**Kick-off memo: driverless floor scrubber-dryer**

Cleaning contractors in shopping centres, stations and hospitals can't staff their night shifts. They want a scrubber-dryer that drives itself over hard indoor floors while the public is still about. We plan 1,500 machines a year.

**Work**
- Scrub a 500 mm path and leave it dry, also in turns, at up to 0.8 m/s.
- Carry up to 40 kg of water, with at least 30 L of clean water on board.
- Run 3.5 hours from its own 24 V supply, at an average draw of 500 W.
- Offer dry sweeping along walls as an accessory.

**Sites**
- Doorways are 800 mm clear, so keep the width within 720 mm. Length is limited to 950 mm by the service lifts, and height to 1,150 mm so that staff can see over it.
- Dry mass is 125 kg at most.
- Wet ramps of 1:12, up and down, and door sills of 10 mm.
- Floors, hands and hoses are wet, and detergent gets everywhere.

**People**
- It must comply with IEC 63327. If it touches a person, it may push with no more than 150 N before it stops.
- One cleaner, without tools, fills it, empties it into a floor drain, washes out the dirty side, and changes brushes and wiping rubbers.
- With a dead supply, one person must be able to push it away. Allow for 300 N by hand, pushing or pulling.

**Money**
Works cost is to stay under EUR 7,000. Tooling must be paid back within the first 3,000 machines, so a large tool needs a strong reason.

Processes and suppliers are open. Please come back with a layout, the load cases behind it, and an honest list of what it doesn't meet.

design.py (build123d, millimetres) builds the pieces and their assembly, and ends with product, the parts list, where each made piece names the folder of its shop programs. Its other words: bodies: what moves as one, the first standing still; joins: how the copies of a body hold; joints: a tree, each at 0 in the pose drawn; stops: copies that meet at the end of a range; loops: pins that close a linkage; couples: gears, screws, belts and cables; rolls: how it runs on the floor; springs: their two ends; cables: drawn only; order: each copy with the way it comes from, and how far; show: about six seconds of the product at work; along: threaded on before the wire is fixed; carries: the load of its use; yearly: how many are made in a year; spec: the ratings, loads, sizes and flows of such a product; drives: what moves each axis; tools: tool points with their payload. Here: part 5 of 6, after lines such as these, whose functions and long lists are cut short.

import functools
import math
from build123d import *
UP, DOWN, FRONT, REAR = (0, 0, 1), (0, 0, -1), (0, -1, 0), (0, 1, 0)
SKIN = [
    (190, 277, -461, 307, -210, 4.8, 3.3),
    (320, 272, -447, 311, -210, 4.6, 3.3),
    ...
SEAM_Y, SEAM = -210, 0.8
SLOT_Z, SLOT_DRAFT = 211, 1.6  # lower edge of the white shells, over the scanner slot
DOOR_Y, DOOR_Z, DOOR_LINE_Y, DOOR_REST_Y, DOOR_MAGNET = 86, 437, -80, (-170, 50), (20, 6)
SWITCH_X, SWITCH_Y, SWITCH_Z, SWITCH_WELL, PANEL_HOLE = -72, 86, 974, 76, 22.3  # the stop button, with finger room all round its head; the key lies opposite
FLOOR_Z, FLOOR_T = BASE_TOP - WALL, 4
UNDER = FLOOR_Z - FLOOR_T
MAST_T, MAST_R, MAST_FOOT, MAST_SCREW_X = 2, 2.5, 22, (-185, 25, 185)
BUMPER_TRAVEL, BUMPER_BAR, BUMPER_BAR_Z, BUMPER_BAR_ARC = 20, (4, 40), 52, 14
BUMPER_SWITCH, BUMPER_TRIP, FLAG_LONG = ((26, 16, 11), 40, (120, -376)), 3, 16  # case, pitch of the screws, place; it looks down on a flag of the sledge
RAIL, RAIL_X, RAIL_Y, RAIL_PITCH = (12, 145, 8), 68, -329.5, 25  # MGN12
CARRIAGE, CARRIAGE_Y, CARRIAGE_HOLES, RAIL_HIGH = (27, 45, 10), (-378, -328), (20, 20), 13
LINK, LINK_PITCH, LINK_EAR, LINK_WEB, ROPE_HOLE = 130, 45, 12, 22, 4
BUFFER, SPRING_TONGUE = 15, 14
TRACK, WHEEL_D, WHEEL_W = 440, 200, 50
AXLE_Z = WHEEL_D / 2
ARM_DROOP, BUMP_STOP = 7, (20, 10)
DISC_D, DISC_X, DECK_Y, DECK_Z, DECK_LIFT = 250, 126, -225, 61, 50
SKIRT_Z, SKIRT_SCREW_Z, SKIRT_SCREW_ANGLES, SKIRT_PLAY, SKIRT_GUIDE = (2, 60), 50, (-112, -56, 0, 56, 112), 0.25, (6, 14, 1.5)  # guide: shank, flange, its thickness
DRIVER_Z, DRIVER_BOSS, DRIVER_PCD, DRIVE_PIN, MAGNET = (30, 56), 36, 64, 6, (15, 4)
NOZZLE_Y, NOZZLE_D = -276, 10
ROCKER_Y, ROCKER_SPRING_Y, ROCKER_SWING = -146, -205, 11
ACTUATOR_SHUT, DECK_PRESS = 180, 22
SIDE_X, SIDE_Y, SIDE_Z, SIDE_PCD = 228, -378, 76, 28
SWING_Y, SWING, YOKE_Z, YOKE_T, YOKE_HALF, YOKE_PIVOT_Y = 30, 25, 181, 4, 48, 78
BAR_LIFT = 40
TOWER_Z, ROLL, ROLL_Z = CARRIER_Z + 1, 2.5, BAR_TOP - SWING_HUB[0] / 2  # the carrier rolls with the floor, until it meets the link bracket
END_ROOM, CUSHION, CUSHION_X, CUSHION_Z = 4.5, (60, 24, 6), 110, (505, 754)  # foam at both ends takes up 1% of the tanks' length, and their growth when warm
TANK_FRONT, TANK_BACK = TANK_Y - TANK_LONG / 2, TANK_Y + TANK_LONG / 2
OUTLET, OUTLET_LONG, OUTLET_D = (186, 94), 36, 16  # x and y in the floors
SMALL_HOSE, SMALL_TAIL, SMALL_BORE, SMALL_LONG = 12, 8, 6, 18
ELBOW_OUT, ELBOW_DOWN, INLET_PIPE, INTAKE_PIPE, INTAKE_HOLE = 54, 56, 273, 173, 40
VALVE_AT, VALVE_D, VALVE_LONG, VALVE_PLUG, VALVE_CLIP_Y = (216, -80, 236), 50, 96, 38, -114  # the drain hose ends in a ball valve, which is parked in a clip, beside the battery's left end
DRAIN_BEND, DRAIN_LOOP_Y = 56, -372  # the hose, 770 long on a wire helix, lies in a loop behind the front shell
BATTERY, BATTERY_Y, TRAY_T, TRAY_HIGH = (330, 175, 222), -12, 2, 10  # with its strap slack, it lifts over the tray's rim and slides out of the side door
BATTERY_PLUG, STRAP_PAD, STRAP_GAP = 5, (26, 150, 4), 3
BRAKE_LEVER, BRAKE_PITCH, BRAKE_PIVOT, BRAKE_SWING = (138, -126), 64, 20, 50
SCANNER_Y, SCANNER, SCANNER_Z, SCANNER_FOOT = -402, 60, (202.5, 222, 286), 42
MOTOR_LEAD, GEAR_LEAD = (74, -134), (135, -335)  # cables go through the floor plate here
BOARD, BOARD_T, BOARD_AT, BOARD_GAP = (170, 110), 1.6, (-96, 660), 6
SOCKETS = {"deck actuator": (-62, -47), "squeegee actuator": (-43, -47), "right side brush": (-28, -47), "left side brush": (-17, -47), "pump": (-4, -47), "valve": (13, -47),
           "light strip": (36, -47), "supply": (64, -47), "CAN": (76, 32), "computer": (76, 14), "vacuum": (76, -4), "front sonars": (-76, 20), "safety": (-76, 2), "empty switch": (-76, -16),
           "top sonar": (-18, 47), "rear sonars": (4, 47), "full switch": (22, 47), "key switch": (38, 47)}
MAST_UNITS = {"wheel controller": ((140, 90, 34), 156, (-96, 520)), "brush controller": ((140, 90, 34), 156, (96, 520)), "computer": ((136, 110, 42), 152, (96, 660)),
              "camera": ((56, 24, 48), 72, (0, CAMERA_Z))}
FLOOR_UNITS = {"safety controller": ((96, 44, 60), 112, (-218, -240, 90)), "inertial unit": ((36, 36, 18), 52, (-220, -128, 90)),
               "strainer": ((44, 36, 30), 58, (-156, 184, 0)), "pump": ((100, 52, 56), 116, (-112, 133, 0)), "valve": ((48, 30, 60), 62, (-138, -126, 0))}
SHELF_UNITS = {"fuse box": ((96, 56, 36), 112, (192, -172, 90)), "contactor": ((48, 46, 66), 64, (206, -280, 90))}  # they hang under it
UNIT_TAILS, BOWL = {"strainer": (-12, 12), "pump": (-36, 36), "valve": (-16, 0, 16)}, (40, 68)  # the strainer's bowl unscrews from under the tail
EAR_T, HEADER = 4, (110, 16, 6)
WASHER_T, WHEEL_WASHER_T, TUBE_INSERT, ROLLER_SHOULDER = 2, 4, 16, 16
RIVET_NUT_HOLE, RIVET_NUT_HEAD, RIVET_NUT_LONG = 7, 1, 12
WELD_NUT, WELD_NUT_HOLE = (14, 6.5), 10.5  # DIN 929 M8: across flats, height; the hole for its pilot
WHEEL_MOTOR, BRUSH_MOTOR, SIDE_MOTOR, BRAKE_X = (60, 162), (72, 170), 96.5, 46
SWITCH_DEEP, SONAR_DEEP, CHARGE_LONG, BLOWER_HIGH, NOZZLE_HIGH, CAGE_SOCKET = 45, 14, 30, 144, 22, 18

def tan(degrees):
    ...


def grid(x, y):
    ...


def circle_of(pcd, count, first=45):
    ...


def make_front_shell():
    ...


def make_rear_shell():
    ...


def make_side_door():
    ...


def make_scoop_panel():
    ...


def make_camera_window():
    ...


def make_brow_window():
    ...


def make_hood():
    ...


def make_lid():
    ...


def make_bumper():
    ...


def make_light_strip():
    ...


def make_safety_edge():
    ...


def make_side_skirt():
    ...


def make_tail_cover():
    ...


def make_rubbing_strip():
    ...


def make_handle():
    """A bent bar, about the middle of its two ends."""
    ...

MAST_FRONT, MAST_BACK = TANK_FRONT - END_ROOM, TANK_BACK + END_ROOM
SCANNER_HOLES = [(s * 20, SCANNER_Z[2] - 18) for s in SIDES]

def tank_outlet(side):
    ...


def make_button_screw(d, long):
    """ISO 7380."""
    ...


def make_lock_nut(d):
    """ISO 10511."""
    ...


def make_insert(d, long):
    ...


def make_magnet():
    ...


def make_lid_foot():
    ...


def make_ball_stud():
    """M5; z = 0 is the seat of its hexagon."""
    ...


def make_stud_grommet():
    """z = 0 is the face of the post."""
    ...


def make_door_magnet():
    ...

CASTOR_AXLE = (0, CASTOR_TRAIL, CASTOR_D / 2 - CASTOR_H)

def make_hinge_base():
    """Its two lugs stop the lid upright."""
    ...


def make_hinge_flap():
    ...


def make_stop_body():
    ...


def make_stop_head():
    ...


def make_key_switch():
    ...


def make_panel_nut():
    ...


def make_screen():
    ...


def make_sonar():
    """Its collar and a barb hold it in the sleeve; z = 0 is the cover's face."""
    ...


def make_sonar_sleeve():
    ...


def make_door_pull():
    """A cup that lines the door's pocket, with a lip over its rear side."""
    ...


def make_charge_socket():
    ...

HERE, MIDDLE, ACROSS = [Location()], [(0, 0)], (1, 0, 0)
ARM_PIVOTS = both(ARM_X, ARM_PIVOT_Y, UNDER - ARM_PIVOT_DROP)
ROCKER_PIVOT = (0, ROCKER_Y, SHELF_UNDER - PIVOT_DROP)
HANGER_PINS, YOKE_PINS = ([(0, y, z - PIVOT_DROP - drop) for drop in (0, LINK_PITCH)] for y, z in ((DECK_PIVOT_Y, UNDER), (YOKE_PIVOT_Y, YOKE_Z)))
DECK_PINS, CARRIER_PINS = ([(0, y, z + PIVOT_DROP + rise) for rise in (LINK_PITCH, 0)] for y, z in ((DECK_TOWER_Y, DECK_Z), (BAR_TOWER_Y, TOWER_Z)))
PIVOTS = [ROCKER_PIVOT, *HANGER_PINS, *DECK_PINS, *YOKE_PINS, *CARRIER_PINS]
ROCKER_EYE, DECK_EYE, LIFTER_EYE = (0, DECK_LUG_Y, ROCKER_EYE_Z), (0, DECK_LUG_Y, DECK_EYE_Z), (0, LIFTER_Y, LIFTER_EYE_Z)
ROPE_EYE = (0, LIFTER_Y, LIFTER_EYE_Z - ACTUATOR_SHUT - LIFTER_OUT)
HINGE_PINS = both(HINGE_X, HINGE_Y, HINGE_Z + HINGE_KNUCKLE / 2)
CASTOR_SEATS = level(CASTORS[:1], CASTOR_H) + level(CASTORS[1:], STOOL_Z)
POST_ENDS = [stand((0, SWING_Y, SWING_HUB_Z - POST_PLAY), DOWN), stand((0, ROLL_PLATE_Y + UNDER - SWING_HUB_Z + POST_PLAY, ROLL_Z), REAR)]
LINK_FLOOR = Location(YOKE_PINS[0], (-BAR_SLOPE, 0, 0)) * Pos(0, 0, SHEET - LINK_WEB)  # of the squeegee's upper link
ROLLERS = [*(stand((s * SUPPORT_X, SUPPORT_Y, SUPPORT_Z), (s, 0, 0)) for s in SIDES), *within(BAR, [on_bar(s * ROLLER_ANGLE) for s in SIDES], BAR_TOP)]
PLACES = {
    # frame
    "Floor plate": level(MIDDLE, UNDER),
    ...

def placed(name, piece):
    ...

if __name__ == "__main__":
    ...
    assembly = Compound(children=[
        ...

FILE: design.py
        *placed("Sonar", make_sonar()),  # Sonar
        *placed("Sonar sleeve", make_sonar_sleeve()),  # Sonar sleeve
        *placed("Screen", make_screen()),  # Screen
        *placed("Stop button", make_stop_body()),  # Stop button
        *placed("Stop button head", make_stop_head()),  # Stop button head
        *placed("Key switch", make_key_switch()),  # Key switch
        *placed("Panel nut", make_panel_nut()),  # Panel nut
        *placed("Charge socket", make_charge_socket()),  # Charge socket
        *placed("Socket screw", make_button_screw(4, 12)),  # Socket screw
        *placed("Socket nut", make_lock_nut(4)),  # Socket nut
        *placed("Bumper", make_bumper()),  # Bumper
        *placed("Bumper insert", make_insert(5, 8)),  # Bumper insert
        *placed("Bumper screw", make_button_screw(5, 12)),  # Bumper screw
        *placed("Light strip", make_light_strip()),  # Light strip
        *placed("Safety edge", make_safety_edge()),  # Safety edge
        *placed("Side skirt", make_side_skirt()),  # Side skirt
        *placed("Skirt magnet", make_magnet()),  # Skirt magnet
        *placed("Rubbing strip", make_rubbing_strip()),  # Rubbing strip
        *placed("Tail cover", make_tail_cover()),  # Tail cover
        *placed("Base screw", make_button_screw(4, 8)),  # Base screw
        *placed("Front shell", make_front_shell()),  # Front shell
        *placed("Shell insert", make_insert(5, 8)),  # Shell insert
        *placed("Ball stud", make_ball_stud()),  # Ball stud
        *placed("Stud grommet", make_stud_grommet()),  # Stud grommet
        *placed("Rear shell", make_rear_shell()),  # Rear shell
        *placed("Rear shell screw", make_button_screw(5, 16)),  # Rear shell screw
        *placed("Side door", make_side_door()),  # Side door
        *placed("Door pull", make_door_pull()),  # Door pull
        *placed("Door screw", make_button_screw(4, 10)),  # Door screw
        *placed("Door magnet", make_door_magnet()),  # Door magnet
        *placed("Hood", make_hood()),  # Hood
        *placed("Hood screw", make_button_screw(4, 8)),  # Hood screw
        *placed("Scoop panel", make_scoop_panel()),  # Scoop panel
        *placed("Camera window", make_camera_window()),  # Camera window
        *placed("Brow window", make_brow_window()),  # Brow window
        *placed("Handle", make_handle()),  # Handle
        *placed("Handle screw", make_button_screw(6, 16)),  # Handle screw
        *placed("Lid", make_lid()),  # Lid
        *placed("Lid foot", make_lid_foot()),  # Lid foot
        *placed("Hinge base", make_hinge_base()),  # Hinge base
        *placed("Hinge flap", make_hinge_flap()),  # Hinge flap
        *placed("Hinge insert", make_insert(4, 8)),  # Hinge insert
        *placed("Hinge screw", make_button_screw(4, 10)),  # Hinge screw
    ])


# ---------------------------------------------------------------- product
def copies(name, *numbers):
    return [f"{name}-{k}" for k in numbers or range(1, len(PLACES[name]) + 1)]


def every(*names):
    return [copy for name in names for copy in copies(name)]


def share(k, *names, of=2):
    """The copies of these pieces that belong to the k-th of several like units."""
    return [copy for name in names for n in [len(PLACES[name]) // of] for copy in copies(name)[(k - 1) * n:k * n]]


def made(material, finish, *names):
    return {name: {"folder": name.lower().replace(" ", "_"), "material": material, "finish": finish} for name in names}


def standard(size, *names):
    return {name: {"bought": size} for name in names}


def unit(sold_as, material, finish, grams, *threads):
    return {"bought": sold_as, "material": material, "finish": finish, "grams": grams, **({"threads": list(threads)} if threads else {})}


def thread(male, d, pitch, start, end):
    return {"male": male, "d": d, "pitch": pitch, "from": list(start), "to": list(end)}


def joined(how, pieces, holders):
    """Each piece to its holder; the holders are shared out in order."""
    return [[piece, holders[k * len(holders) // len(pieces)], how] for k, piece in enumerate(pieces)]


def put(names, way, travel):
    return {"put": names, "from": list(way), "travel": travel}


def fit(names, travel=40):
    """Steps that bring each copy in along its own axis; those that come the same way go in together."""
    ways = {}
    for copy in names:
        name, number = copy.rsplit("-", 1)
        ways.setdefault(tuple(round(v, 4) + 0 for v in Plane(PLACES[name][int(number) - 1]).z_dir), []).append(copy)
    return [put(group, along, travel) for along, group in ways.items()]


def singly(names, travel):
    return [step for copy in names for step in fit([copy], travel)]


def group(name, first, *steps):
    return {"group": name, "steps": [{"put": [first]}, *steps]}


def bushes(*pivots):
    return copies("Pivot bush", *(2 * k - i for k in pivots for i in (1, 0)))


def pins(*pivots):
    return copies("Pivot pin", *pivots) + copies("Pivot clip", *pivots)


def pinning(kind, *numbers):
    """The pins go in along their axes, then the clips from the side."""
    clips = [put(copies(f"{kind} clip", k), [-v for v in Plane(PLACES[f"{kind} clip"][k - 1]).x_dir], 14) for k in numbers]
    return [*fit(copies(f"{kind} pin", *numbers), {"Arm": 72, "Pivot": 66, "Eye": 26}[kind]), *clips]


def hinge(name, on, moves, at, axis, **more):
    return {"name": name, "type": "hinge", "on": on, "moves": moves, "at": list(at), "axis": list(axis), **more}


HANDS = ((1, "left", 1), (2, "right", -1))
WHEEL_DRIVE = "brushless planetary gear motor 24 V 150 W, 26:1, hollow keyed output, with brake and its cable hand release, Hall sensors and 1024-line encoder"
BRUSH_DRIVE = "sealed DC gear motor 24 V 150 W, 18:1, with keyed 16 mm shaft"
SIDE_DRIVE = "DC gear motor 24 V 20 W, 36 mm, 51:1, 110 rpm, 8 mm shaft with a flat"
LIFT_DRIVE = "electric linear actuator 24 V, 500 N, 10 mm/s, stroke 75, self-locking, with end switches and position sensor"
CASTOR = "plate castor with sealed swivel, 75 mm polyurethane wheel, 100 high, 75 kg"
LID_HINGE = "torque hinge 40 x 40, 1.2 N m, with 90 degree stop, for M4"
STOP_BUTTON = "mushroom emergency stop switch for a 22 mm hole, latching, two NC contacts, IP65"
LINEAR_GUIDE = "miniature linear guide MGN12H, stainless, two sealed carriages, rail 145 long"
BRAKE_RELEASE = "over-centre brake release lever for two Bowden cables, with a positive-opening position switch"
DRAIN_VALVE = "hand ball valve DN25, full bore, with a 32 mm hose tail"
PANEL_THREAD = thread(True, 22, 1.5, (0, 0, -0.5), (0, 0, -16))
GREY, BLACK = "#8a8d93 plastic", "black paint"

PIECES = {
    **made("ABS", "white plastic", "Front shell", "Rear shell", "Side door"),
    **made("ABS", GREY, "Hood", "Scoop panel", "Lid", "Bumper", "Side skirt", "Tail cover"),
    **made("ABS", "dark grey plastic", "Battery tray", "Hatch"),
    **made("rubber EPDM", "dark grey rubber", "Tank cap"),
    **made("acrylic", "black plastic", "Camera window", "Brow window"),
    **made("aluminium 6061-T4", "grey paint", "Handle"),
    **made("mild steel S235", BLACK, "Floor plate", "Castor stool", "Front post", "Rear post", "Pivot fork", "Link bracket", "Side brush bracket", "Actuator guide", "Shelf", "Hanger lug",
           "Front mast", "Rear mast", "Shell stay", "Pivot tube", "Link", "Wheel arm", "Deck plate", "Deck hoop", "Lift lug", "Rocker", "Swing hub", "Yoke plate", "Carrier", "Battery strap", "Scanner bracket",
           "Swing stop", "Brace", "Handle socket", "Gusset", "Stool web", "Floor rib", "Castor shim", "Arm cheek", "Ejector pin", "Tank runner", "Sledge", "Bumper bar", "Roll plate", "Support bracket", "Range bracket",
           "Castor rib", "Skirt stay", "Bumper cheek", "Bar gusset"),
    **made("aluminium 6061-T6", "aluminium", "Bearing housing", "Brush driver", "Side brush hub"),
    **made("stainless steel 303", "stainless steel", "Wheel shaft", "Seal sleeve"),
    **made("stainless steel 304", "stainless steel", "Centring spring", "Return spring", "Swing post"),
    **made("spring steel", "zinc steel", "Lever spring", "Pressure spring"),
    **made("PA6-GF30", "black plastic", "Squeegee frame", "Retainer"),
    **made("rubber NR", "#9c2a22 rubber", "Front blade", "Rear blade"),
    **made("rubber EPDM", "black rubber", "Splash skirt", "Rubbing strip", "Strap pad", "Neck seal", "Oval seal"),
    **made("foam", "dark grey rubber", "Tank cushion", "Hatch gasket"),
    "Tank pad": {"folder": "rubbing_strip", "material": "rubber EPDM", "finish": "dark grey rubber"},
    **made("HDPE", "#d8dade plastic", "Clean tank", "Recovery tank"),
    **made("PP", "#d8b020 plastic", "Basket"),
    **made("FR4", "green", "Control board"),
    **standard("ISO7380 M4x6 A2", "Tray screw"),
    **standard("ISO7380 M4x6 A2 with locking patch", "Mast screw", "Strap screw"),
    **standard("ISO7380 M4x8 A2 with locking patch", "Blower screw", "Floor unit screw", "Shelf unit screw", "Cliff screw", "Switch screw", "Range screw", "Scanner screw", "Bracket screw", "Base screw", "Hood screw"),
    **standard("ISO7380 M4x10 A2", "Hinge screw", "Door screw"),
    **standard("ISO7380 M4x12 A2", "Socket screw"),
    **standard("ISO7380 M4x16 A2", "Skirt screw"),
    **standard("ISO7380 M4x20 A2 with locking patch", "Yoke screw"),
    **standard("ISO7380 M4x35 A2 with locking patch", "Anchor screw"),
    **standard("ISO7380 M5x8 A2 with locking patch", "Brace screw"),
    **standard("ISO7380 M5x12 A2", "Bumper screw"),
    **standard("ISO7380 M5x16 A2", "Rear shell screw"),
    **standard("ISO7380 M6x16 A2 with locking patch", "Handle screw"),
    **standard("ISO7380 M6x40 A2 with locking patch", "Return screw"),
    **standard("ISO7380 M8x16 A2 with locking patch", "Shelf screw"),
    **standard("ISO4762 M3x8 A2 with locking patch", "Side motor screw", "Board screw", "Rail screw", "Sledge screw"),
    **standard("ISO4762 M5x25 A2 with locking patch", "Wheel motor screw"),
    **standard("ISO4762 M6x8 A2 with locking patch", "Drive screw", "Spring peg"),
    **standard("ISO4762 M6x12 A2 with locking patch", "End screw"),
    **standard("ISO4762 M6x16 A2 with locking patch", "Brush motor screw"),
    **standard("ISO4017 M8x16 A2 with locking patch", "Wheel bolt", "Castor bolt"),
    **standard("ISO4026 M4x6 A2 with locking patch", "Hub set screw"),
    **standard("ISO10511 M4 stainless", "Anchor nut", "Socket nut", "Skirt nut", "Mast unit nut"),
    **standard("ISO7040 M6 stainless", "Roller nut", "Return nut"),
    **standard("CLINCH M4", "Cover nut"),
    **standard("CLINCH M5", "Brace nut"),
    **standard("CLINCH M6", "Deck nut"),
    **standard("STUD M4x12", "Mast stud"),
    **standard("DIN6799 8", "Pivot clip", "Arm clip"),
    **standard("DIN6799 5", "Eye clip"),
    **standard("INSERT M4x8", "Hinge insert"),
    **standard("INSERT M5x8", "Shell insert", "Retainer insert", "Bumper insert"),
    **standard("INSERT M6x10", "Roller insert"),
    **standard("INSERT M8x12", "Knob insert"),
    **standard("STANDOFF M3x8", "Standoff"),
    **standard("BEARING 6204", "Bearing inner ring", "Bearing outer ring"),
    **standard("MAGNET 15x4", "Magnet", "Skirt magnet"),
    **standard("FOOT 10x3", "Lid foot"),
    "Tube insert": unit("weld-in threaded plug M8 for square tube 25 x 25 x 2", "mild steel S235", "steel", 48, thread(False, 8, 1.25, (0, 0, 0), (0, 0, -TUBE_INSERT))),
    "Castor nut": unit("hexagon weld nut M8, DIN 929", "mild steel S235", "steel", 6, thread(False, 8, 1.25, (0, 0, -0.9), (0, 0, WELD_NUT[1]))),
    "Rivet nut": unit("blind rivet nut M5, flat head, sheet 0.5-3, steel", "zinc steel", "zinc steel", 2, thread(False, 5, 0.8, (0, 0, 5.5 - RIVET_NUT_LONG), (0, 0, -RIVET_NUT_LONG))),
    "Castor plate": unit(CASTOR, "zinc steel", "zinc steel", 153),
    "Castor fork": unit(CASTOR, "zinc steel", "zinc steel", 194),
    "Castor wheel": unit(CASTOR, "rubber", "grey", 87),
    "Pivot pin": unit("grooved clevis pin 10 x 63, stainless", "stainless steel 303", "stainless steel", 42),
    "Arm pin": unit("grooved clevis pin 10 x 69, stainless", "stainless steel 303", "stainless steel", 46),
    "Eye pin": unit("grooved clevis pin 6 x 24, stainless", "stainless steel 303", "stainless steel", 6),
    "Pivot bush": unit("flanged plain bush 10 x 12 x 7, flange 18, plastic", "filled pa6 with solid lubricant", "dark grey plastic", 0.56),
    "Swing bush": unit("flanged plain bush 16 x 18 x 12, flange 24, plastic", "filled pa6 with solid lubricant", "dark grey plastic", 1.2),
    "Buffer": unit("rubber buffer mount 15 x 15 M4, short stud and tapped hole", "rubber", "black rubber", 7, thread(True, 4, 0.7, (0, 0, 0), (0, 0, -FLOOR_T)), thread(False, 4, 0.7, (0, 0, BUFFER), (0, 0, BUFFER - 5))),
    "Bump stop": unit("rubber buffer mount 20 x 10 M6, steel faced, short stud, 600 N", "rubber", "black rubber", 12, thread(True, 6, 1, (0, 0, 0), (0, 0, -FLOOR_T))),
    "Rail": unit(LINEAR_GUIDE, "stainless steel 420", "stainless steel", 94),
    "Carriage": unit(LINEAR_GUIDE, "stainless steel 420", "stainless steel", 54, *(thread(False, 3, 0.5, (x, y, RAIL_HIGH), (x, y, RAIL_HIGH - 4.5)) for x, y in grid(*CARRIAGE_HOLES))),
    "Brake release": unit(BRAKE_RELEASE, "zinc", "black paint", 150),
    "Brake lever": unit(BRAKE_RELEASE, "zinc steel", "red plastic", 75),
    "Ball stud": unit("ball stud 8 mm, M5 x 7, for panel grommets", "zinc steel", "zinc steel", 5, thread(True, 5, 0.8, (0, 0, 0), (0, 0, -7))),
    "Stud grommet": unit("panel grommet for an 8 mm ball stud, 12 mm hole, 2 mm wall", "rubber EPDM", "black rubber", 1),
    "Door magnet": unit("ferrite pot magnet 20 x 6 with a tapped hole M4, 25 N", "zinc steel", "zinc steel", 11, thread(False, 4, 0.7, (0, 0, 0), (0, 0, DOOR_MAGNET[1]))),
    "Shaft seal": unit("rotary shaft seal 25 x 40 x 7, type AS, nbr", "rubber", "black rubber", 11.8),
    "Wheel key": unit("round-ended key 6 x 6 x 20, DIN 6885 A", "steel C45", "bright steel", 5.3),
    "Motor key": unit("round-ended key 5 x 5 x 16, DIN 6885 A", "steel C45", "bright steel", 2.9),
    "Wheel washer": unit("hardened clamping washer DIN 6340 M8, 23 x 4, zinc steel", "zinc steel", "zinc steel", 11.3),
    "Grommet": unit("rubber grommet for a 14 mm hole, 14 x 8, 4 mm panel", "rubber EPDM", "black rubber", 1),
    "Hose grommet": unit("rubber grommet for a 22 mm hole, 22 x 16, 4 mm panel", "rubber EPDM", "black rubber", 2),
    "Long edge guard": unit("rubber edge protection strip for 4 mm plate, 190 long", "rubber EPDM", "black rubber", 3),
    "Short edge guard": unit("rubber edge protection strip for 4 mm plate, 115 long", "rubber EPDM", "black rubber", 2),
    "End washer": unit("large washer DIN440 M6, 22 x 2, stainless", "stainless steel 304", "stainless steel", 5.4),
    "Wheel gearmotor": unit(WHEEL_DRIVE, "steel and aluminium", "black paint", 2500),
    "Wheel gearmotor output": unit(WHEEL_DRIVE, "steel C45", "steel", 70),
    "Drive wheel": unit("drive wheel 200 x 50, non-marking solid rubber on aluminium, keyed 20 mm bore", "rubber", "#4a4c50 rubber", 1500),
    "Brush gearmotor": unit(BRUSH_DRIVE, "steel and aluminium", "black paint", 2700),
    "Brush shaft": unit(BRUSH_DRIVE, "steel C45", "steel", 120, thread(False, 6, 1, (0, 0, DRIVER_Z[0] - DECK_Z + 0.5), (0, 0, DRIVER_Z[0] - DECK_Z + 14))),
    "Disc brush": unit("disc brush 250 mm, self-loading magnetic mount with three drive slots", "PP with steel plates", "black plastic", 760),
    "Nozzle": unit("hose tail M10x1 for 8 mm hose", "brass", "brass", 14, thread(True, NOZZLE_D, 1, (0, 0, 0), (0, 0, -8))),
    "Actuator": unit(LIFT_DRIVE, "aluminium", "aluminium", 820),
    "Actuator rod": unit(LIFT_DRIVE, "stainless steel 304", "stainless steel", 110),
    "Side gearmotor": unit(SIDE_DRIVE, "steel and zinc", "steel", 397, *(thread(False, 3, 0.5, (x, y, 0), (x, y, -7)) for x, y in circle_of(SIDE_PCD, 4))),
    "Side shaft": unit(SIDE_DRIVE, "steel C45", "steel", 11),
    "Roller": unit("polyurethane roller 44 x 14, 8 mm plain bore", "rubber", "dark grey", 26),
    "Wall roller": unit("polyurethane roller 65 x 14, 8 mm plain bore", "rubber", "dark grey", 55),
    "Roller screw": unit("shoulder screw 8 x 16, M6, ISO 7379, stainless", "stainless steel 304", "stainless steel", 14, thread(True, 6, 1, (0, 0, 0), (0, 0, -11))),
    "Skirt guide": unit("flanged spacer for M4, shank 6 x 3.5, flange 14 x 1.5, stainless", "stainless steel 303", "stainless steel", 2),
    "Retainer screw": unit("knurled thumb screw M5 x 20, with collar, head 20 x 11.5", "stainless steel 303", "stainless steel", 16.7, thread(True, 5, 0.8, (0, 0, 0), (0, 0, -20))),
    "Star knob": unit("star knob 40, M8x16 stud, DIN 6336", "pa6, glass-filled", "black plastic", 29, thread(True, 8, 1.25, (0, 0, 0), (0, 0, -16))),
    "Inlet elbow": unit("spin-weld tank elbow with dip pipe, 32 mm hose tail", "HDPE", "black plastic", 85),
    "Intake elbow": unit("push-in tank elbow with pipe, 32 mm hose tail", "PP", "black plastic", 60),
    "Intake seal": unit("compression grommet 32 mm for a 40 mm hole, 5 mm wall", "rubber EPDM", "black rubber", 7),
    "Drain outlet": unit("spin-weld tank outlet, flush inside, 32 mm hose tail", "HDPE", "black plastic", 12),
    "Clean outlet": unit("spin-weld tank outlet, flush inside, 8 mm hose tail", "HDPE", "black plastic", 4),
    "Strainer": unit("bowl strainer, 50 mesh, with a cock that shuts when the bowl is unscrewed and a drain plug, 8 mm hose tails", "PP", "white plastic", 110),
    "Float cage": unit("ball float shut-off with screen and foam filter, 32 mm", "PP", "white plastic", 60),
    "Level switch": unit("side-mount float switch, reed contact, 16 mm, fitted from outside", "PP", "white plastic", 22),
    "Switch seal": unit("compression grommet 16 mm for a 22 mm hole, 5 mm wall", "rubber EPDM", "black rubber", 3),
    "Blower": unit("brushless bypass vacuum motor 24 V 280 W, 10 kPa, with driver, soft start and exhaust silencer", "steel and plastic", "black plastic", 1500),
    "Drain valve": unit(DRAIN_VALVE, "PP", "dark grey plastic", 150),
    "Drain handle": unit(DRAIN_VALVE, "PP", "red plastic", 40),
    "Valve clip": unit("snap-in pipe clip 50 mm, for M4", "PP", "dark grey plastic", 12),
    "Battery": unit("lithium iron phosphate battery 25.6 V 80 Ah, with protection board and thermistor", "ABS", "black plastic", 17500),
    "Contactor": unit("main contactor 80 A, coil 24 V, with mirror contact and precharge resistor", "plastic", "black plastic", 320),
    "Fuse box": unit("sealed fuse box, IP66: 60 A main, 30 A charge and 7.5 A auxiliary fuses, and 25, 25 and 15 A branch fuses", "plastic", "black plastic", 210),
    "Safety controller": unit("safety controller for vehicles, PL d, 24 V 3 W, IP65, with test-pulsed inputs, encoder speed monitor and safe outputs", "plastic", "yellow plastic", 280),
    "Cliff sensor": unit("infrared cliff sensor, 24 V 0.5 W, IP67, on while it sees the floor", "plastic", "black plastic", 20),
    "Bumper switch": unit("flat inductive safety sensor, 4 mm range, 24 V 0.5 W, IP67, on while it sees steel", "plastic", "yellow plastic", 15),
    "Inertial unit": unit("inertial measurement unit, 6 axes, USB, 5 V 0.5 W", "aluminium", "black paint", 40),
    "Pump": unit("diaphragm pump 24 V 15 W, 1 l/min, 8 mm hose tails", "plastic", "black plastic", 480),
    "Valve": unit("solenoid valve 24 V 5 W, normally closed, with twin outlet, 8 mm hose tails", "plastic", "black plastic", 130),
    "Wheel controller": unit("two-channel brushless motor controller 24 V 2 x 20 A, CAN, with brake outputs, safe torque off and a safe direction input", "aluminium", "aluminium", 520),
    "Brush controller": unit("two-channel DC motor controller 24 V 2 x 20 A, CAN, with current sensing", "aluminium", "aluminium", 500),
    "Computer": unit("fanless navigation computer 12 V 15 W, with Wi-Fi and cellular radio", "aluminium", "black paint", 780),
    "Camera": unit("depth camera, USB, 5 V 3 W", "aluminium", "black paint", 90),
    "Range sensor": unit("time-of-flight floor and drop sensor, 60 degrees, 24 V 2 W, with USB and two test-pulsed outputs that are on while it sees a clear floor", "aluminium", "black paint", 30),
    "Scanner": unit("safety laser scanner 270 degrees, 25 m, with two protective fields, Ethernet, 12 V 4 W", "plastic", "black plastic", 260, *(thread(False, 4, 0.7, (x, SCANNER / 2, z), (x, SCANNER / 2 - 7, z)) for x, z in SCANNER_HOLES)),
    "Sonar": unit("ultrasonic sensor 14.5 mm, 5 V bus", "plastic", "white plastic", 8),
    "Sonar sleeve": unit("decoupling grommet 14 mm for an 18 mm hole, 3 mm panel", "silicone", "white rubber", 1),
    "Screen": unit("7 inch touch screen, IP65 front, 12 V 5 W", "glass", "black plastic", 260),
    "Stop button": unit(STOP_BUTTON, "pa6", "black plastic", 42, PANEL_THREAD),
    "Stop button head": unit(STOP_BUTTON, "pa6", "red plastic", 14),
    "Key switch": unit("on-off key switch for a 22 mm hole, 24 V 3 A, IP65", "pa6", "black plastic", 60, PANEL_THREAD),
    "Panel nut": unit("fixing ring M22 x 1.5", "pa6", "grey plastic", 4, thread(False, 22, 1.5, (0, 0, 0), (0, 0, 6))),
    "Charge socket": unit("charge socket 24 V 50 A with a dust flap, two poles and an interlock contact", "plastic", "dark grey plastic", 70),
    "Door pull": unit("flush pull 102 x 50 with a finger lip, for M4", "pa6", "black plastic", 28),
    "Light strip": unit("blue LED strip 24 V 8 W in a PVC diffuser, cut to length", "PVC", "#1e8cff plastic", 60),
    "Safety edge": unit("safety edge with an 8k2 end resistor, 24 V, trips at 25 N, self-adhesive, made to length", "rubber EPDM", "black rubber", 85),
    "Hinge base": unit(LID_HINGE, "zinc", "dark grey paint", 24),
    "Hinge flap": unit(LID_HINGE, "zinc", "dark grey paint", 18),
}

HOUSING_PARTS = ("Wheel arm", "Bearing housing", "Shaft seal", "Bearing outer ring", "Wheel gearmotor", "Wheel motor screw")
WHEEL_PARTS = ("Drive wheel", "Wheel shaft", "Bearing inner ring", "Seal sleeve", "Wheel key", "Motor key", "Wheel gearmotor output", "Wheel washer", "Wheel bolt")
LINKS = [("upper deck link", 2, 4), ("lower deck link", 3, 5), ("upper squeegee link", 6, 8), ("lower squeegee link", 7, 9)]  # with their two pivots

BODIES = {
    "frame": ["Floor plate-1"],
    **{f"{hand} arm": share(k, *HOUSING_PARTS) + copies("Pivot tube", k) + bushes(len(PIVOTS) + k) for k, hand, _ in HANDS},
    **{f"{hand} wheel": share(k, *WHEEL_PARTS) for k, hand, _ in HANDS},
    **{f"castor {k}": copies("Castor fork", k) for k in (1, 2, 3)},
    **{f"castor wheel {k}": copies("Castor wheel", k) for k in (1, 2, 3)},
    **{name: copies("Link", k) + bushes(*ends) + ["Spring peg-2"] * (k == 3) for k, (name, *ends) in enumerate(LINKS, 1)},
    "deck": every("Deck plate", "Deck hoop", "Lift lug", "Skirt guide", "Skirt screw", "Skirt nut", "Deck nut", "Nozzle", "Brush gearmotor", "Brush motor screw") + ["Link bracket-2"] + pins(4, 5),
    **{f"{hand} splash skirt": copies("Splash skirt", k) for k, hand, _ in HANDS},
    **{f"{hand} brush": share(k, "Brush driver", "Brush shaft", "Magnet", "Drive screw", "Disc brush") + [f"End washer-{k}", f"End screw-{k}"] for k, hand, _ in HANDS},
    "rocker": ["Rocker-1", "Pivot tube-3", *bushes(1)],
    "deck actuator": ["Actuator-1", "Eye pin-1", "Eye clip-1"],
    "deck rod": ["Actuator rod-1", "Eye pin-2", "Eye clip-2"],
    "squeegee rod": ["Actuator rod-2", "Eye pin-4", "Eye clip-4"],
    **{f"{hand} side brush": share(k, "Side shaft", "Side brush hub", "Hub set screw") for k, hand, _ in HANDS},
    "yoke": every("Yoke plate", "Yoke screw") + share(1, "Swing hub", "Swing bush", "Spring peg") + ["Link bracket-3"] + copies("Anchor nut", 1, 2) + pins(6, 7),
    "squeegee head": ["Link bracket-4", "Roll plate-1", "Swing post-2", "End washer-4", "End screw-4", *pins(8, 9)],
    "squeegee": every("Carrier", "Support bracket", "Squeegee frame", "Knob insert", "Roller insert", "Roller screw", "Roller nut", "Front blade", "Rear blade", "Retainer", "Retainer insert",
                      "Retainer screw", "Star knob") + share(2, "Swing hub", "Swing bush"),
    **{f"roller {k}": [roller] for k, roller in enumerate(every("Roller", "Wall roller"), 1)},
    "bumper": every("Sledge", "Carriage", "Sledge screw", "Bumper bar", "Bumper cheek", "Bar gusset", "Bumper", "Bumper insert", "Bumper screw", "Light strip", "Safety edge")
    + share(1, "Cliff sensor", "Cliff screw") + share(2, "Return screw", "Return nut"),
    "brake lever": ["Brake lever-1"],
    "drain handle": ["Drain handle-1"],
    "lid": every("Lid", "Lid foot", "Hinge flap") + copies("Hinge insert", 5, 6, 7, 8) + copies("Hinge screw", 5, 6, 7, 8),
    "stop button": ["Stop button head-1"],
}

JOINS = [
    # MIG fillet welds; the stainless swing posts take 309L wire
    *joined("weld", every("Castor stool", "Stool web", "Floor rib", "Castor rib", "Skirt stay", "Front post", "Rear post", "Side brush bracket", "Actuator guide", "Swing stop", "Arm cheek", "Ejector pin")
            + ["Swing post-1", "Link bracket-1"], ["Floor plate-1"]),
    *joined("weld", copies("Castor rib"), ["Stool web-1"]),
    *joined("weld", copies("Stool web"), copies("Castor stool")),
    *joined("weld", copies("Floor rib"), copies("Stool web", 2, 3)),
    *joined("weld", copies("Castor nut"), copies("Castor stool")),  # projection welds
    *joined("weld", every("Pivot fork", "Hanger lug", "Tank runner"), ["Shelf-1"]),
    *joined("weld", every("Shell stay", "Handle socket", "Gusset"), ["Rear mast-1"]),
    *joined("weld", copies("Gusset"), copies("Handle socket")),
    *joined("weld", copies("Bumper cheek"), ["Sledge-1"]),
    *joined("weld", every("Bumper cheek", "Bar gusset"), ["Bumper bar-1"]),
    *joined("weld", copies("Bar gusset"), copies("Bumper cheek")),
    *joined("weld", copies("Tube insert"), every("Front post", "Rear post")),
    *joined("weld", copies("Pivot tube"), every("Wheel arm", "Rocker")),
    *joined("weld", every("Deck hoop", "Lift lug") + ["Link bracket-2"], ["Deck plate-1"]),
    *joined("weld", ["Swing hub-1", "Link bracket-3"], ["Yoke plate-1"]),
    *joined("weld", ["Link bracket-4", "Swing post-2"], ["Roll plate-1"]),
    *joined("weld", ["Swing hub-2"], ["Carrier-1"]),
    # spin welds, made before any other fitting is in the way
    *joined("weld", every("Drain outlet", "Inlet elbow"), ["Recovery tank-1"]),
    *joined("weld", ["Clean outlet-1"], ["Clean tank-1"]),
    # Bushes, seals, bearings and clinch parts are drawn at the sizes of their seats; their interference is their makers'
    *joined("press", bushes(10, 11, 1), copies("Pivot tube")),
    *joined("press", [bush for _, *ends in LINKS for bush in bushes(*ends)], copies("Link")),
    *joined("press", copies("Swing bush"), copies("Swing hub")),
    *joined("press", copies("Shaft seal"), copies("Bearing housing")),
    *joined("press", copies("Bearing outer ring"), copies("Bearing housing")),
    *joined("press", copies("Bearing inner ring"), copies("Wheel shaft")),

    *joined("press", every("Standoff", "Mast stud") + copies("Cover nut", 1, 2) + copies("Brace nut", 1, 2), ["Front mast-1"]),
    *joined("press", copies("Cover nut", 3, 4) + copies("Brace nut", 3, 4), ["Rear mast-1"]),
    *joined("press", copies("Deck nut"), ["Deck plate-1"]),
    *joined("crimp", copies("Rivet nut"), ["Rear post-1", "Rear post-2", "Shell stay-1"]),
    *joined("press", every("Knob insert", "Roller insert"), ["Squeegee frame-1"]),
    *joined("press", copies("Retainer insert"), ["Retainer-1"]),
    *joined("press", copies("Shell insert"), ["Front shell-1"]),
    *joined("press", copies("Bumper insert"), ["Bumper-1"]),
    *joined("press", copies("Hinge insert"), ["Hood-1", "Lid-1"]),
    # rubber that grips
    *joined("snap", copies("Sonar sleeve"), 4 * ["Front shell-1"] + 2 * ["Rear shell-1"] + ["Hood-1"]),
    *joined("press", copies("Sonar"), copies("Sonar sleeve")),
    *joined("press", copies("Switch seal"), ["Clean tank-1", "Recovery tank-1"]),
    *joined("press", copies("Level switch"), copies("Switch seal")),
    *joined("press", ["Intake seal-1"], ["Recovery tank-1"]),
    *joined("press", ["Intake elbow-1"], ["Intake seal-1"]),
    *joined("press", every("Tank cap", "Neck seal"), ["Clean tank-1"]),
    *joined("press", ["Oval seal-1"], ["Recovery tank-1"]),
    *joined("snap", copies("Stud grommet"), 2 * copies("Front post")),
    *joined("snap", copies("Ball stud"), copies("Stud grommet")),
    *joined("snap", ["Drain valve-1"], ["Valve clip-1"]),
    *joined("snap", ["Float cage-1"], ["Intake elbow-1"]),
    *joined("glue", copies("Magnet"), copies("Brush driver")),
    *joined("glue", every("Light strip", "Safety edge"), ["Bumper-1"]),
    *joined("glue", copies("Tank pad"), ["Front mast-1", "Rear mast-1"]),
    *joined("glue", copies("Tank cushion"), ["Front mast-1", "Rear mast-1"]),
    *joined("glue", copies("Rubbing strip"), copies("Side skirt")),
    *joined("glue", copies("Skirt magnet"), copies("Side skirt")),
    *joined("glue", ["Hatch gasket-1"], ["Hatch-1"]),
    *joined("glue", every("Scoop panel", "Camera window", "Screen"), ["Hood-1"]),
    *joined("glue", ["Brow window-1"], ["Scoop panel-1"]),
    *joined("glue", copies("Lid foot"), ["Lid-1"]),
    *joined("glue", ["Strap pad-1"], ["Battery strap-1"]),
    *joined("rests", copies("Basket"), ["Clean tank-1", "Recovery tank-1"]),
    *joined("rests", ["Hatch gasket-1"], ["Recovery tank-1"]),
    *joined("magnet", copies("Skirt magnet"), copies("Skirt stay")),
    *joined("magnet", copies("Magnet"), copies("Disc brush")),
    *joined("magnet", copies("Door magnet"), ["Rear mast-1"]),
    *joined("clamp", every("Front blade", "Rear blade"), ["Retainer-1"]),
]

RAISES = (-1, 0, 0)  # about this axis, what lies in front of a pivot goes up
JOINTS = [
    *(hinge(f"{hand} suspension", "frame", f"{hand} arm", ARM_PIVOTS[k - 1], ACROSS, range=[-ARM_DROOP, 0]) for k, hand, _ in HANDS),
    *(hinge(f"{hand} wheel", f"{hand} arm", f"{hand} wheel", (s * TRACK / 2, 0, AXLE_Z), ACROSS) for _, hand, s in HANDS),
    *(hinge(f"castor swivel {k}", "frame", f"castor {k}", at.position, UP) for k, at in enumerate(CASTOR_SEATS, 1)),
    *(hinge(f"castor wheel {k}", f"castor {k}", f"castor wheel {k}", at.position + Vector(CASTOR_AXLE), ACROSS) for k, at in enumerate(CASTOR_SEATS, 1)),
    {"name": "bumper", "type": "slide", "on": "frame", "moves": "bumper", "at": [RAIL_X, CARRIAGE_Y[0], UNDER - RAIL[2]], "axis": list(REAR), "range": [0, BUMPER_TRAVEL]},
    hinge("brake release", "frame", "brake lever", (*BRAKE_LEVER, FLOOR_Z + BRAKE_PIVOT), FRONT, range=[0, BRAKE_SWING], holds_by=["Brake release-1", "Brake lever-1"]),
    hinge("drain valve", "frame", "drain handle", VALVE_AT, UP, range=[0, 90], holds_by=["Drain valve-1", "Drain handle-1"]),
    hinge("deck float", "frame", "rocker", ROCKER_PIVOT, RAISES, range=[0, ROCKER_SWING]),
    # The hinges of the two linkages have no ranges of their own: the actuators and the rocker's stops bound them
    hinge("deck actuator eye", "rocker", "deck actuator", ROCKER_EYE, ACROSS),
    {"name": "deck lift", "type": "slide", "on": "deck actuator", "moves": "deck rod", "at": list(DECK_EYE), "axis": list(UP), "range": [-DECK_PRESS, DECK_LIFT], "after": {"deck float": 0}},
    hinge("lower deck link", "frame", "lower deck link", HANGER_PINS[1], RAISES),
    hinge("upper deck link", "frame", "upper deck link", HANGER_PINS[0], RAISES),
    hinge("deck pin", "lower deck link", "deck", DECK_PINS[1], ACROSS),
    *({"name": f"{hand} splash skirt", "type": "slide", "on": "deck", "moves": f"{hand} splash skirt", "at": [s * DISC_X, DECK_Y, SKIRT_SCREW_Z], "axis": list(UP), "range": [0, DECK_PRESS],
       "holds_by": "load"} for _, hand, s in HANDS),  # the floor pushes them up, and they fall back on their guides
    *(hinge(f"{hand} brush", "deck", f"{hand} brush", (s * DISC_X, DECK_Y, DECK_Z), (0, 0, -s)) for _, hand, s in HANDS),
    *(hinge(f"{hand} side brush", "frame", f"{hand} side brush", (s * SIDE_X, SIDE_Y, SIDE_Z), (0, 0, -s)) for _, hand, s in HANDS),
    hinge("squeegee swing", "frame", "yoke", (0, SWING_Y, YOKE_Z), UP, range=[-SWING, SWING]),
    # To scrub, the rod runs 15 further out, and the slack rope lets the squeegee float and swing; the range holds the taut part only
    {"name": "squeegee lift", "type": "slide", "on": "frame", "moves": "squeegee rod", "at": list(ROPE_EYE), "axis": list(UP), "range": [0, BAR_LIFT / 2]},
    hinge("upper squeegee link", "yoke", "upper squeegee link", YOKE_PINS[0], ACROSS),
    hinge("lower squeegee link", "yoke", "lower squeegee link", YOKE_PINS[1], ACROSS),
    hinge("squeegee pin", "upper squeegee link", "squeegee head", CARRIER_PINS[0], ACROSS),
    hinge("squeegee roll", "squeegee head", "squeegee", POST_ENDS[1].position, REAR, range=[-ROLL, ROLL], after={"squeegee lift": BAR_LIFT / 2}),
    *(hinge(f"roller {k}", "squeegee", f"roller {k}", at.position, Plane(at).z_dir) for k, at in enumerate(ROLLERS, 1)),
    hinge("lid", "frame", "lid", (0, *HINGE_PINS[0][1:]), RAISES, range=[0, 90], holds_by=["Hinge base-1", "Hinge flap-1"]),
    {"name": "stop button", "type": "slide", "on": "frame", "moves": "stop button", "at": [SWITCH_X, SWITCH_Y, SWITCH_Z], "axis": list(DOWN), "range": [0, 5], "holds_by": ["Stop button-1", "Stop button head-1"]},
]


def wheel_unit(k, hand, s):
    out, back = (s, 0, 0), (-s, 0, 0)
    inner, outer = share(k, "Bearing inner ring"), share(k, "Bearing outer ring")
    return [
        group(f"{hand} hub", f"Bearing housing-{k}", put([f"Shaft seal-{k}"], back, 45), *(put([a, b], back, 40) for a, b in zip(inner, outer)), put([f"Wheel shaft-{k}"], back, 80),
              put([f"Seal sleeve-{k}"], out, 45), put([f"Motor key-{k}", f"Wheel key-{k}"], UP, 10)),
        group(f"{hand} drive", f"Wheel arm-{k}", put([f"Pivot tube-{k}"], out, 40), *fit(bushes(len(PIVOTS) + k), 12), put([f"@{hand} hub"], out, 45),
              put([f"Wheel gearmotor-{k}", f"Wheel gearmotor output-{k}"], back, 40), *fit(share(k, "Wheel motor screw")), put([f"Drive wheel-{k}"], out, 60),
              put([f"Wheel washer-{k}"], out, 10), put([f"Wheel bolt-{k}"], out, 25)),
        put([f"Bump stop-{k}"], DOWN, 20), put([f"Lever spring-{k}"], DOWN, 40), put([f"@{hand} drive"], DOWN, 220), *pinning("Arm", k),
    ]


def linkage(bracket_pivots, upper, lower):
    """Two bushed links, laid into a bracket and pinned there."""
    ends = [LINKS[k - 1][1:] for k in (upper, lower)]
    return [*(group(LINKS[k - 1][0], f"Link-{k}", *fit(bushes(*pair), 12)) for k, pair in zip((upper, lower), ends)),
            *(put([f"@{LINKS[k - 1][0]}"], REAR, 60) for k in (upper, lower)), *pinning("Pivot", *bracket_pivots)]


ORDER = [
    # welded frame
    {"put": ["Floor plate-1"]},
    *(group(f"stool {k}", f"Castor stool-{k}", put(share(k, "Castor nut", of=3), UP, 10)) for k in (1, 2, 3)), *(put([f"@stool {k}"], DOWN, 30) for k in (1, 2, 3)),
    put(every("Side brush bracket", "Swing stop", "Arm cheek", "Ejector pin", "Skirt stay") + ["Swing post-1", "Link bracket-1"], DOWN, 30), put(copies("Stool web"), DOWN, 100),
    put(every("Floor rib", "Castor rib"), DOWN, 100),
    put(every("Front post", "Rear post", "Actuator guide"), UP, 30),
    put(copies("Tube insert"), UP, 30), *fit(copies("Rivet nut", 1, 2, 3, 4) + copies("Stud grommet"), 16),
    put(every("Long edge guard", "Short edge guard") + copies("Grommet", 2, 3), UP, 10),
    put(copies("Bumper switch") + share(2, "Cliff sensor"), DOWN, 20), *fit(copies("Switch screw") + share(2, "Cliff screw"), 12),
    # the bumper's slide; the carriages are run back to bare the rails' front screws
    *(put(share(k, "Rail", "Carriage"), DOWN, 20) for k in (1, 2)), *fit(copies("Rail screw", 5, 6, 11, 12), 20),
    {**put(copies("Rail screw", 1, 2, 7, 8), DOWN, 20), "aside": dict.fromkeys(copies("Carriage"), [0, 48, 0])},
    {**put(copies("Rail screw", 3, 4, 9, 10), DOWN, 20), "aside": dict.fromkeys(copies("Carriage", 2, 4), [0, 48, 0])},
    group("sledge", "Sledge-1", put(copies("Bumper cheek"), DOWN, 20), put(["Bumper bar-1"], FRONT, 20), put(copies("Bar gusset"), REAR, 40), *fit(copies("Return screw", 3, 4), 45),
          *fit(share(1, "Cliff sensor"), 20), *fit(share(1, "Cliff screw"), 12)),
    put(["@sledge"], DOWN, 130), *fit(copies("Sledge screw"), 12), put(copies("Return spring"), DOWN, 130), *fit(copies("Return screw", 1, 2), 45), *fit(copies("Return nut"), 120),
    # running gear
    put(["Castor shim-1"], DOWN, 60), *(put(share(k, "Castor plate", "Castor fork", "Castor wheel", of=3), DOWN, 60) for k in (1, 2, 3)),
    *singly(copies("Castor bolt"), 24),
    *({"put": share(k, "Side gearmotor", "Side shaft"), "path": [[0, 0, 20.2], [s * 80, 0, 0]]} for k, _, s in HANDS),
    *fit(copies("Side motor screw"), 12), put(copies("Side brush hub"), DOWN, 30), *fit(copies("Hub set screw"), 12),
    # squeegee arm
    group("carrier", "Carrier-1", put(["Swing hub-2"], DOWN, 20), *fit(copies("Swing bush", 3, 4), 16)),
    group("squeegee head", "Roll plate-1", put(["Link bracket-4", "Swing post-2"], REAR, 20), put(["@carrier"], REAR, 60), *fit(["End washer-4"], 10), *fit(["End screw-4"], 16)),
    group("squeegee arm", "Yoke plate-1", put(["Swing hub-1"], DOWN, 20), put(["Link bracket-3"], DOWN, 20), *fit(copies("Swing bush", 1, 2), 16), *fit(copies("Yoke screw"), 24), *fit(["Spring peg-1"], 12),
          *linkage((6, 7), 3, 4), {"put": ["Spring peg-2"], "path": [list(Plane(LINK_FLOOR).z_dir * 12), [0, 120, 0]]},
          {"put": ["Pressure spring-1"], "path": [[0, 120, 0]]}, put(["@squeegee head"], REAR, 60), *pinning("Pivot", 8, 9)),
    put(["@squeegee arm"], DOWN, 80), *fit(["End washer-3"], 10), *fit(["End screw-3"], 16),
    *fit(copies("Centring spring"), 200), *fit(copies("Anchor screw"), 40), *fit(copies("Anchor nut", 1, 2), 180),
    *({"put": [f"Anchor nut-{k + 2}"], "path": [[0, 0, -16], [-s * 90, 0, 0], [0, 0, -160]]} for k, _, s in HANDS),
    *(step for side in HANDS for step in wheel_unit(*side)),
    # scrub deck
    *(group(f"{hand} driver", f"Brush driver-{k}", put(share(k, "Drive screw"), DOWN, 12), put(share(k, "Magnet"), DOWN, 12)) for k, hand, _ in HANDS),
    group("deck", "Deck plate-1", put(copies("Deck nut"), DOWN, 8), put(copies("Deck hoop"), DOWN, 20), put(["Link bracket-2", "Lift lug-1"], UP, 20), *linkage((4, 5), 1, 2),
          *(put([f"Splash skirt-{k}"], DOWN, 60) for k in (1, 2)), *fit(copies("Skirt guide"), 8), *fit(copies("Skirt screw"), 18), *fit(copies("Skirt nut"), 12), *fit(copies("Nozzle"), 16),
          *(put(share(k, "Brush gearmotor", "Brush shaft"), UP, 50) for k in (1, 2)), *fit(copies("Brush motor screw"), 20),
          *(put([f"@{hand} driver"], DOWN, 60) for _, hand, _ in HANDS), *fit(copies("End washer", 1, 2), 10), *fit(copies("End screw", 1, 2), 16)),
    put(["@deck"], DOWN, 250), *pinning("Pivot", 2, 3),
    # on the floor plate
    put(every(*map(str.capitalize, FLOOR_UNITS), "Valve clip") + copies("Buffer", 2, 3, 4), UP, 80), put(every("Brake release", "Brake lever"), UP, 30), *fit(copies("Floor unit screw"), 40),
    put(["Blower-1"], UP, 40), *fit(copies("Blower screw"), 12),
    group("scanner", "Scanner bracket-1", put(["Scanner-1"], FRONT, 20), *fit(copies("Scanner screw"), 12)), put(["@scanner"], UP, 30), *fit(copies("Bracket screw"), 14),
    put(["Battery tray-1"], UP, 30), *fit(copies("Tray screw"), 10), group("strap", "Battery strap-1", put(["Strap pad-1"], DOWN, 10)), put(["@strap"], UP, 260),
    put(["Actuator-2", "Actuator rod-2"], UP, 120), *pinning("Eye", 4),
    # shelf, with the deck's actuator
    group("rocker", "Rocker-1", put(["Pivot tube-3"], ACROSS, 40), *fit(bushes(1), 12)),
    group("shelf", "Shelf-1", put(every("Pivot fork", "Hanger lug"), DOWN, 20), put(every("Tank runner", "Hose grommet") + ["Grommet-1"], UP, 20),
          put(every(*map(str.capitalize, SHELF_UNITS)), DOWN, 20), *fit(copies("Shelf unit screw"), 12), put(["Buffer-1"], DOWN, 20), put(["Lever spring-3"], DOWN, 40), put(["@rocker"], DOWN, 100), *pinning("Pivot", 1),
          put(["Actuator-1", "Actuator rod-1"], DOWN, 40), *pinning("Eye", 1)),
    put(["@shelf"], UP, 320), *fit(copies("Shelf screw", 1, 2), 22), *pinning("Eye", 3),
    {"put": ["Eye pin-2"], "path": [[66, 0, 0], [0, -72, 0], [260, 0, 0]]}, put(["Eye clip-2"], FRONT, 14),
    # tanks between the masts
    group("clean tank", "Clean tank-1", *fit(["Clean outlet-1", "Switch seal-1"], 20), put(["Level switch-1"], REAR, 80)),
    group("recovery tank", "Recovery tank-1", put(["Inlet elbow-1"], REAR, INLET_PIPE + 10), *fit(["Drain outlet-1", "Intake seal-1", "Switch seal-2"], 20), put(["Intake elbow-1", "Level switch-2"], REAR, INTAKE_PIPE + 10),
          {"put": ["Float cage-1"], "path": [[0, -2 * CAGE_SOCKET, 0], [0, 0, 220]]}),
    put(["@clean tank"], UP, 50), put(["@recovery tank"], UP, 50),
    group("front mast", "Front mast-1", put(every("Standoff", "Mast stud"), REAR, 14), *fit(copies("Cover nut", 1, 2) + copies("Brace nut", 1, 2) + copies("Tank pad", 1, 2) + share(1, "Tank cushion"), 10)),
    {"put": ["@front mast"], "path": [[0, -CUSHION[2], 0], [0, 0, 520]]}, {"put": copies("Mast screw", 1, 2, 3), "path": [[0, 0, 22], [0, -160, 0]]},
    group("rear mast", "Rear mast-1", put(every("Shell stay", "Handle socket"), REAR, 20), put(copies("Gusset"), REAR, 60), *fit(copies("Rivet nut", 5, 6), 16),
          *fit(copies("Cover nut", 3, 4) + copies("Brace nut", 3, 4) + copies("Tank pad", 3, 4) + share(2, "Tank cushion"), 10)),
    put(["@rear mast"], REAR, 180), *fit(copies("Mast screw", 4, 5, 6) + copies("Shelf screw", 3, 4), 22), *fit(copies("Brace"), 20), *fit(copies("Brace screw"), 12),
    group("range sensor", "Range bracket-1", *fit(["Range sensor-1"], 10), *fit(copies("Range screw"), 12)), put(["@range sensor"], FRONT, 60),
    put(every(*map(str.capitalize, MAST_UNITS), "Control board"), FRONT, 30), *fit(every("Mast unit nut", "Board screw"), 12),
    # the battery slides in from the left, under its slack strap
    {"put": ["Battery-1"], "path": [[0, 0, TRAY_HIGH - TRAY_T + 0.2], [460, 0, 0]], "aside": dict.fromkeys(every("Battery strap", "Strap pad"), [0, 0, TRAY_HIGH - 0.7])},
    *({"put": [f"Strap screw-{k}"], "path": [[0, 0, 90], [-400, 0, 0]]} for k in (1, 2)),
    {"put": every("Drain valve", "Drain handle"), "path": [[0, 0, 50], [120, 0, 0]]},
    # covers
    group("bumper", "Bumper-1", *fit(copies("Bumper insert"), 12), put(every("Light strip", "Safety edge"), FRONT, 140)), put(["@bumper"], FRONT, 160), *fit(copies("Bumper screw"), 16),
    *(group(f"{hand} skirt", f"Side skirt-{k}", put([f"Rubbing strip-{k}"], (s, 0, 0), 10), *fit(share(k, "Skirt magnet"), 20)) for k, hand, s in HANDS),
    *(put([f"@{hand} skirt"], (s, 0, 0), 70) for _, hand, s in HANDS),
    put(["Tail cover-1"], REAR, 450), *singly(copies("Base screw"), 14),
    group("front shell", "Front shell-1", *fit(copies("Shell insert"), 12), *fit(copies("Ball stud"), 12), *fit(copies("Sonar sleeve", 1, 2, 3, 4), 10), *fit(copies("Sonar", 1, 2, 3, 4), 20)),
    put(["@front shell"], FRONT, 280),
    group("hood", "Hood-1", put(copies("Hinge insert", 1, 2, 3, 4), UP, 12), *fit(every("Camera window", "Screen") + ["Sonar sleeve-7"], 25), *fit(["Sonar-7"], 25), put(["Stop button-1", "Stop button head-1"], UP, 55),
          put(["Key switch-1"], UP, 55), *fit(copies("Panel nut"), 50)),
    put(["@hood"], UP, 400), *fit(copies("Hood screw"), 12),
    group("scoop", "Scoop panel-1", *fit(["Brow window-1"], 8)), put(["@scoop"], FRONT, 60),
    put(["Handle-1"], REAR, 130), {"put": copies("Handle screw"), "path": [[0, 0, -90], [0, 220, 0]]},
    group("rear shell", "Rear shell-1", *fit(copies("Sonar sleeve", 5, 6), 10), *fit(copies("Sonar", 5, 6), 20), put(["Charge socket-1"], REAR, 40), *fit(copies("Socket screw"), 16), *fit(copies("Socket nut"), 10)),
    put(["@rear shell"], REAR, 540), *fit(copies("Rear shell screw"), 60),
    group("door", "Side door-1", *fit(["Door pull-1"], 30), *fit(copies("Door magnet"), 10), *fit(copies("Door screw"), 30)),
    {"put": ["@door"], "turn": {"at": [SKIN[0][1], SEAM_Y, SLOT_Z], "axis": list(DOWN), "angle": 15}, "path": [[0, 16, 0], [120, 0, 0]]},
    put(every("Neck seal", "Oval seal"), UP, 60), put(copies("Basket"), UP, 250), put(["Tank cap-1"], UP, 70), group("hatch", "Hatch-1", put(["Hatch gasket-1"], DOWN, 20)), put(["@hatch"], UP, 70),
    group("lid", "Lid-1", put(copies("Hinge insert", 5, 6, 7, 8), UP, 12), put(copies("Lid foot"), DOWN, 10)), put(["@lid"], UP, 70),
    *(put(share(k, "Hinge base", "Hinge flap"), UP, 20) for k in (1, 2)), *fit(copies("Hinge screw"), 14),
    # brushes and squeegee
    put(copies("Disc brush"), DOWN, 50),
    group("retainer", "Retainer-1", put(copies("Retainer insert"), UP, 12), put(["Front blade-1"], FRONT, 200), put(["Rear blade-1"], REAR, 200)),
    group("squeegee", "Squeegee frame-1", put(every("Knob insert", "Roller insert"), UP, 16), put(["@retainer"], DOWN, 60),
          put(["Support bracket-1"], UP, 50), *fit(copies("Retainer screw"), 24), *fit(every("Roller", "Wall roller"), 20), *fit(copies("Roller screw"), 35), *fit(copies("Roller nut"), 12)),
    put(["@squeegee"], REAR, 260), *fit(copies("Star knob"), 20),
]


def run(d, finish, *corners, radius=None):
    """A cable or hose along straight lines, bent at each corner; a corner that doesn't lie on the frame names its body."""
    points, bodies = [Vector(tuple(c)[:3]) for c in corners], [(*c, "frame")[3] for c in corners]
    ways = [(b - a).normalized() for a, b in zip(points, points[1:])]
    through = [(bodies[0], points[0], ways[0])]
    for body, point, before, after in zip(bodies[1:], points[1:], ways, ways[1:]):
        reach = (radius or BEND_OF_CABLE * d) * tan(before.get_angle(after) / 2)
        through += [(body, point - before * reach, before), (body, point + after * reach, after)]
    through.append((bodies[-1], points[-1], ways[-1]))
    return {"d": d, "finish": finish, "through": [[body, [round(v, 2) for v in at], [round(v, 3) for v in way]] for body, at, way in through]}


def lead(d, *corners):
    return run(d, "black rubber", *corners)


def hose(d, *corners, radius=None):
    return run(d, "grey rubber", *corners, radius=radius)


def hanging(cable, body, at, way):
    """The cable runs on in a free curve, to a point of a moving body."""
    return {**cable, "through": [*cable["through"], [body, list(at), list(way)]]}


def from_board(name, y):
    """Out of one of the board's sockets, as far as y."""
    x, z = (a + b for a, b in zip(BOARD_AT, SOCKETS[name]))
    return [(x, MAST_Y - BOARD_GAP - BOARD_T, z), (x, y, z)]


def down_from_board(name, y, z):
    """The leads draw together toward the opening in the shelf."""
    start, corner = from_board(name, y)
    return [start, corner, (0.65 * corner[0], y, z)]


def up_from_board(name, y, z):
    start, corner = from_board(name, y)
    return [start, corner, (corner[0], y, z)]


def from_unit(name, x, y, z):
    """Out of the socket row of a unit on the mast, and down to z."""
    (_, wide, high), _, (_, middle) = MAST_UNITS[name]
    row = middle + 14 - wide / 2
    return [(x, MAST_Y - high - HEADER[2], row), (x, y, row), (x, y, z)]


def over_tanks(lane, z):
    """Over the front mast's shoulder, and back between the tanks' necks."""
    return [(-104, -326, z), (lane, -176, z), (lane, 10, z)]


def up_and_over(name, lane, z):
    return [*up_from_board(name, -326, 850), *over_tanks(lane, z)]


def down_the_side(name, y, x, z):
    """Through the shelf, and back along the right of the battery."""
    return [*down_from_board(name, y, z), (x, -300, z)]


def to_safety(column, row, z):
    """Down into one of the safety controller's sockets."""
    x, y, _ = FLOOR_UNITS["safety controller"][2]
    return [(x + 12 * column, y + 16 * row, height) for height in (z, top_of("safety controller"))]


def top_of(name):
    return FLOOR_Z + FLOOR_UNITS[name][0][2]


def from_tail(name, number, z):
    """Up from a hose tail of a unit on the floor plate."""
    x, y, _ = FLOOR_UNITS[name][2]
    return [(x + UNIT_TAILS[name][number], y, height) for height in (top_of(name) + SMALL_LONG, z)]


def from_bumper(x, z):
    """Straight back from the bumper, and up through the floor plate."""
    return [(x, -395, z, "bumper"), (x, GEAR_LEAD[1], z), (x, GEAR_LEAD[1], 240)]


def outlet_tail(side, inside=0):
    return tank_outlet(side).offset(OUTLET_LONG - inside).origin


def behind(sonar, across=0, far=16):
    """The back of a sonar, and a point behind it."""
    return [tuple(sonar.from_local_coords((across, 0, -SONAR_DEEP - z))) for z in (0, far)]


def tail(fitting, down=ELBOW_DOWN):
    return fitting[0], TANK_BACK + ELBOW_OUT, fitting[1] - down


BEND_OF_CABLE = 3.2  # diameters
MAST_Y = MAST_FRONT - MAST_T
FUSE_X, FUSE_Y, FUSE_Z, CONTACTOR_X, CONTACTOR_Y = 164, -220, 416, 183, -256  # the faces of fuse box and contactor that their leads enter
VALVE_TAIL = Vector(VALVE_AT) - Vector(0, VALVE_LONG / 2 + OUTLET_LONG, 0)
DRAIN_Z, SWITCH_LEAD = VALVE_AT[2] + 2 * DRAIN_BEND + 1, (BUMPER_SWITCH[2][0] - 10, UNDER - 6)
PLUG_Y, PLUG_Z = BATTERY_Y - BATTERY[1] / 2 - BATTERY_PLUG, FLOOR_Z + TRAY_T + 163
BRUSH_PLUG_Z, COMPUTER_TOP = DECK_Z + BRUSH_MOTOR[1] + 10, 715
ROPE_END = (LINK_FLOOR * Pos(0, LINK / 2, 0)).position

# Rails
#   24 V main: battery, 25.6 V 80 Ah, through the 60 A fuse and the contactor to three branch fuses: 25 A for the wheel controller (2 x 8 A, 2 x 16 A peak), 25 A for the
#     brush controller (2 x 8 A, 2 x 15 A peak), both on 4 mm2, and 15 A for the vacuum motor (12 A) on 1.5 mm2. The charge socket reaches the battery through a 30 A fuse, on 4 mm2.
#   24 V auxiliary: through the 7.5 A fuse to the control board. Behind its relay: two actuators (H-bridges that limit at 2 A); side brush motors (1 A each), pump (0.6 A),
#     solution valve (0.2 A) and light strip (0.3 A), each on a MOSFET and a resettable fuse. Key switch and safety controller share a resettable fuse of their own;
#     the controller feeds the range sensor, the four cliff sensors and the two bumper switches (5 W).
#   12 V, 3 A, from the board while the key is on: computer (15 W), which feeds scanner, camera, inertial unit and screen (13 W).
#   5 V, from the board: logic and sonars.
# Each wheel cable carries the three phases, Hall sensors, encoder and brake. The controllers take their orders over CAN.
# Stop circuit: the safety controller feeds the coils of contactor and relay, watches the contactor's mirror contact, and holds the wheel controller's safe torque off.
#   Stop button (both contacts, on test pulses), charge plug, brake release lever and key cut every motor, the valve shuts and the brakes fall in; the key resets it.
#   Safety edge (with its end resistor), bumper switches, cliff sensors and the scanner's near field brake the wheels and bar forward travel only, so that the robot can back off.
#   The speed monitor allows more than 0.15 m/s only while the scanner's far field (0.9 m) and the range sensor's floor field (0.35 to 0.9 m ahead, 0.8 m wide) are both clear.
#   A drop, or anything that lies under the scanner's plane, holds the robot to that creep until it has gone 1 m further; so does a turn on the spot.
#   It slows from 0.8 m/s in 0.33 m and stops from the creep in 14 mm; the front cliff sensors look down 78 mm ahead of the castor, the others 175 ahead of the tyres.
# With the power off, the lever behind the side door frees both brakes, and the robot is pushed by its handle.
# The large hoses are ribbed, with soft cuffs; the small ones are 8 x 12. Cuffs and worm-drive clips, plugs and ties, and the rope's eye and nipple are not drawn
CABLES = [
    # main rail
    lead(10, (120, PLUG_Y, PLUG_Z), (120, -150, PLUG_Z), (120, -186, FUSE_Z), (FUSE_X, -186, FUSE_Z)),
    *(lead(10, (x, FUSE_Y, FUSE_Z), (x, CONTACTOR_Y, FUSE_Z)) for x in (194, 210)),
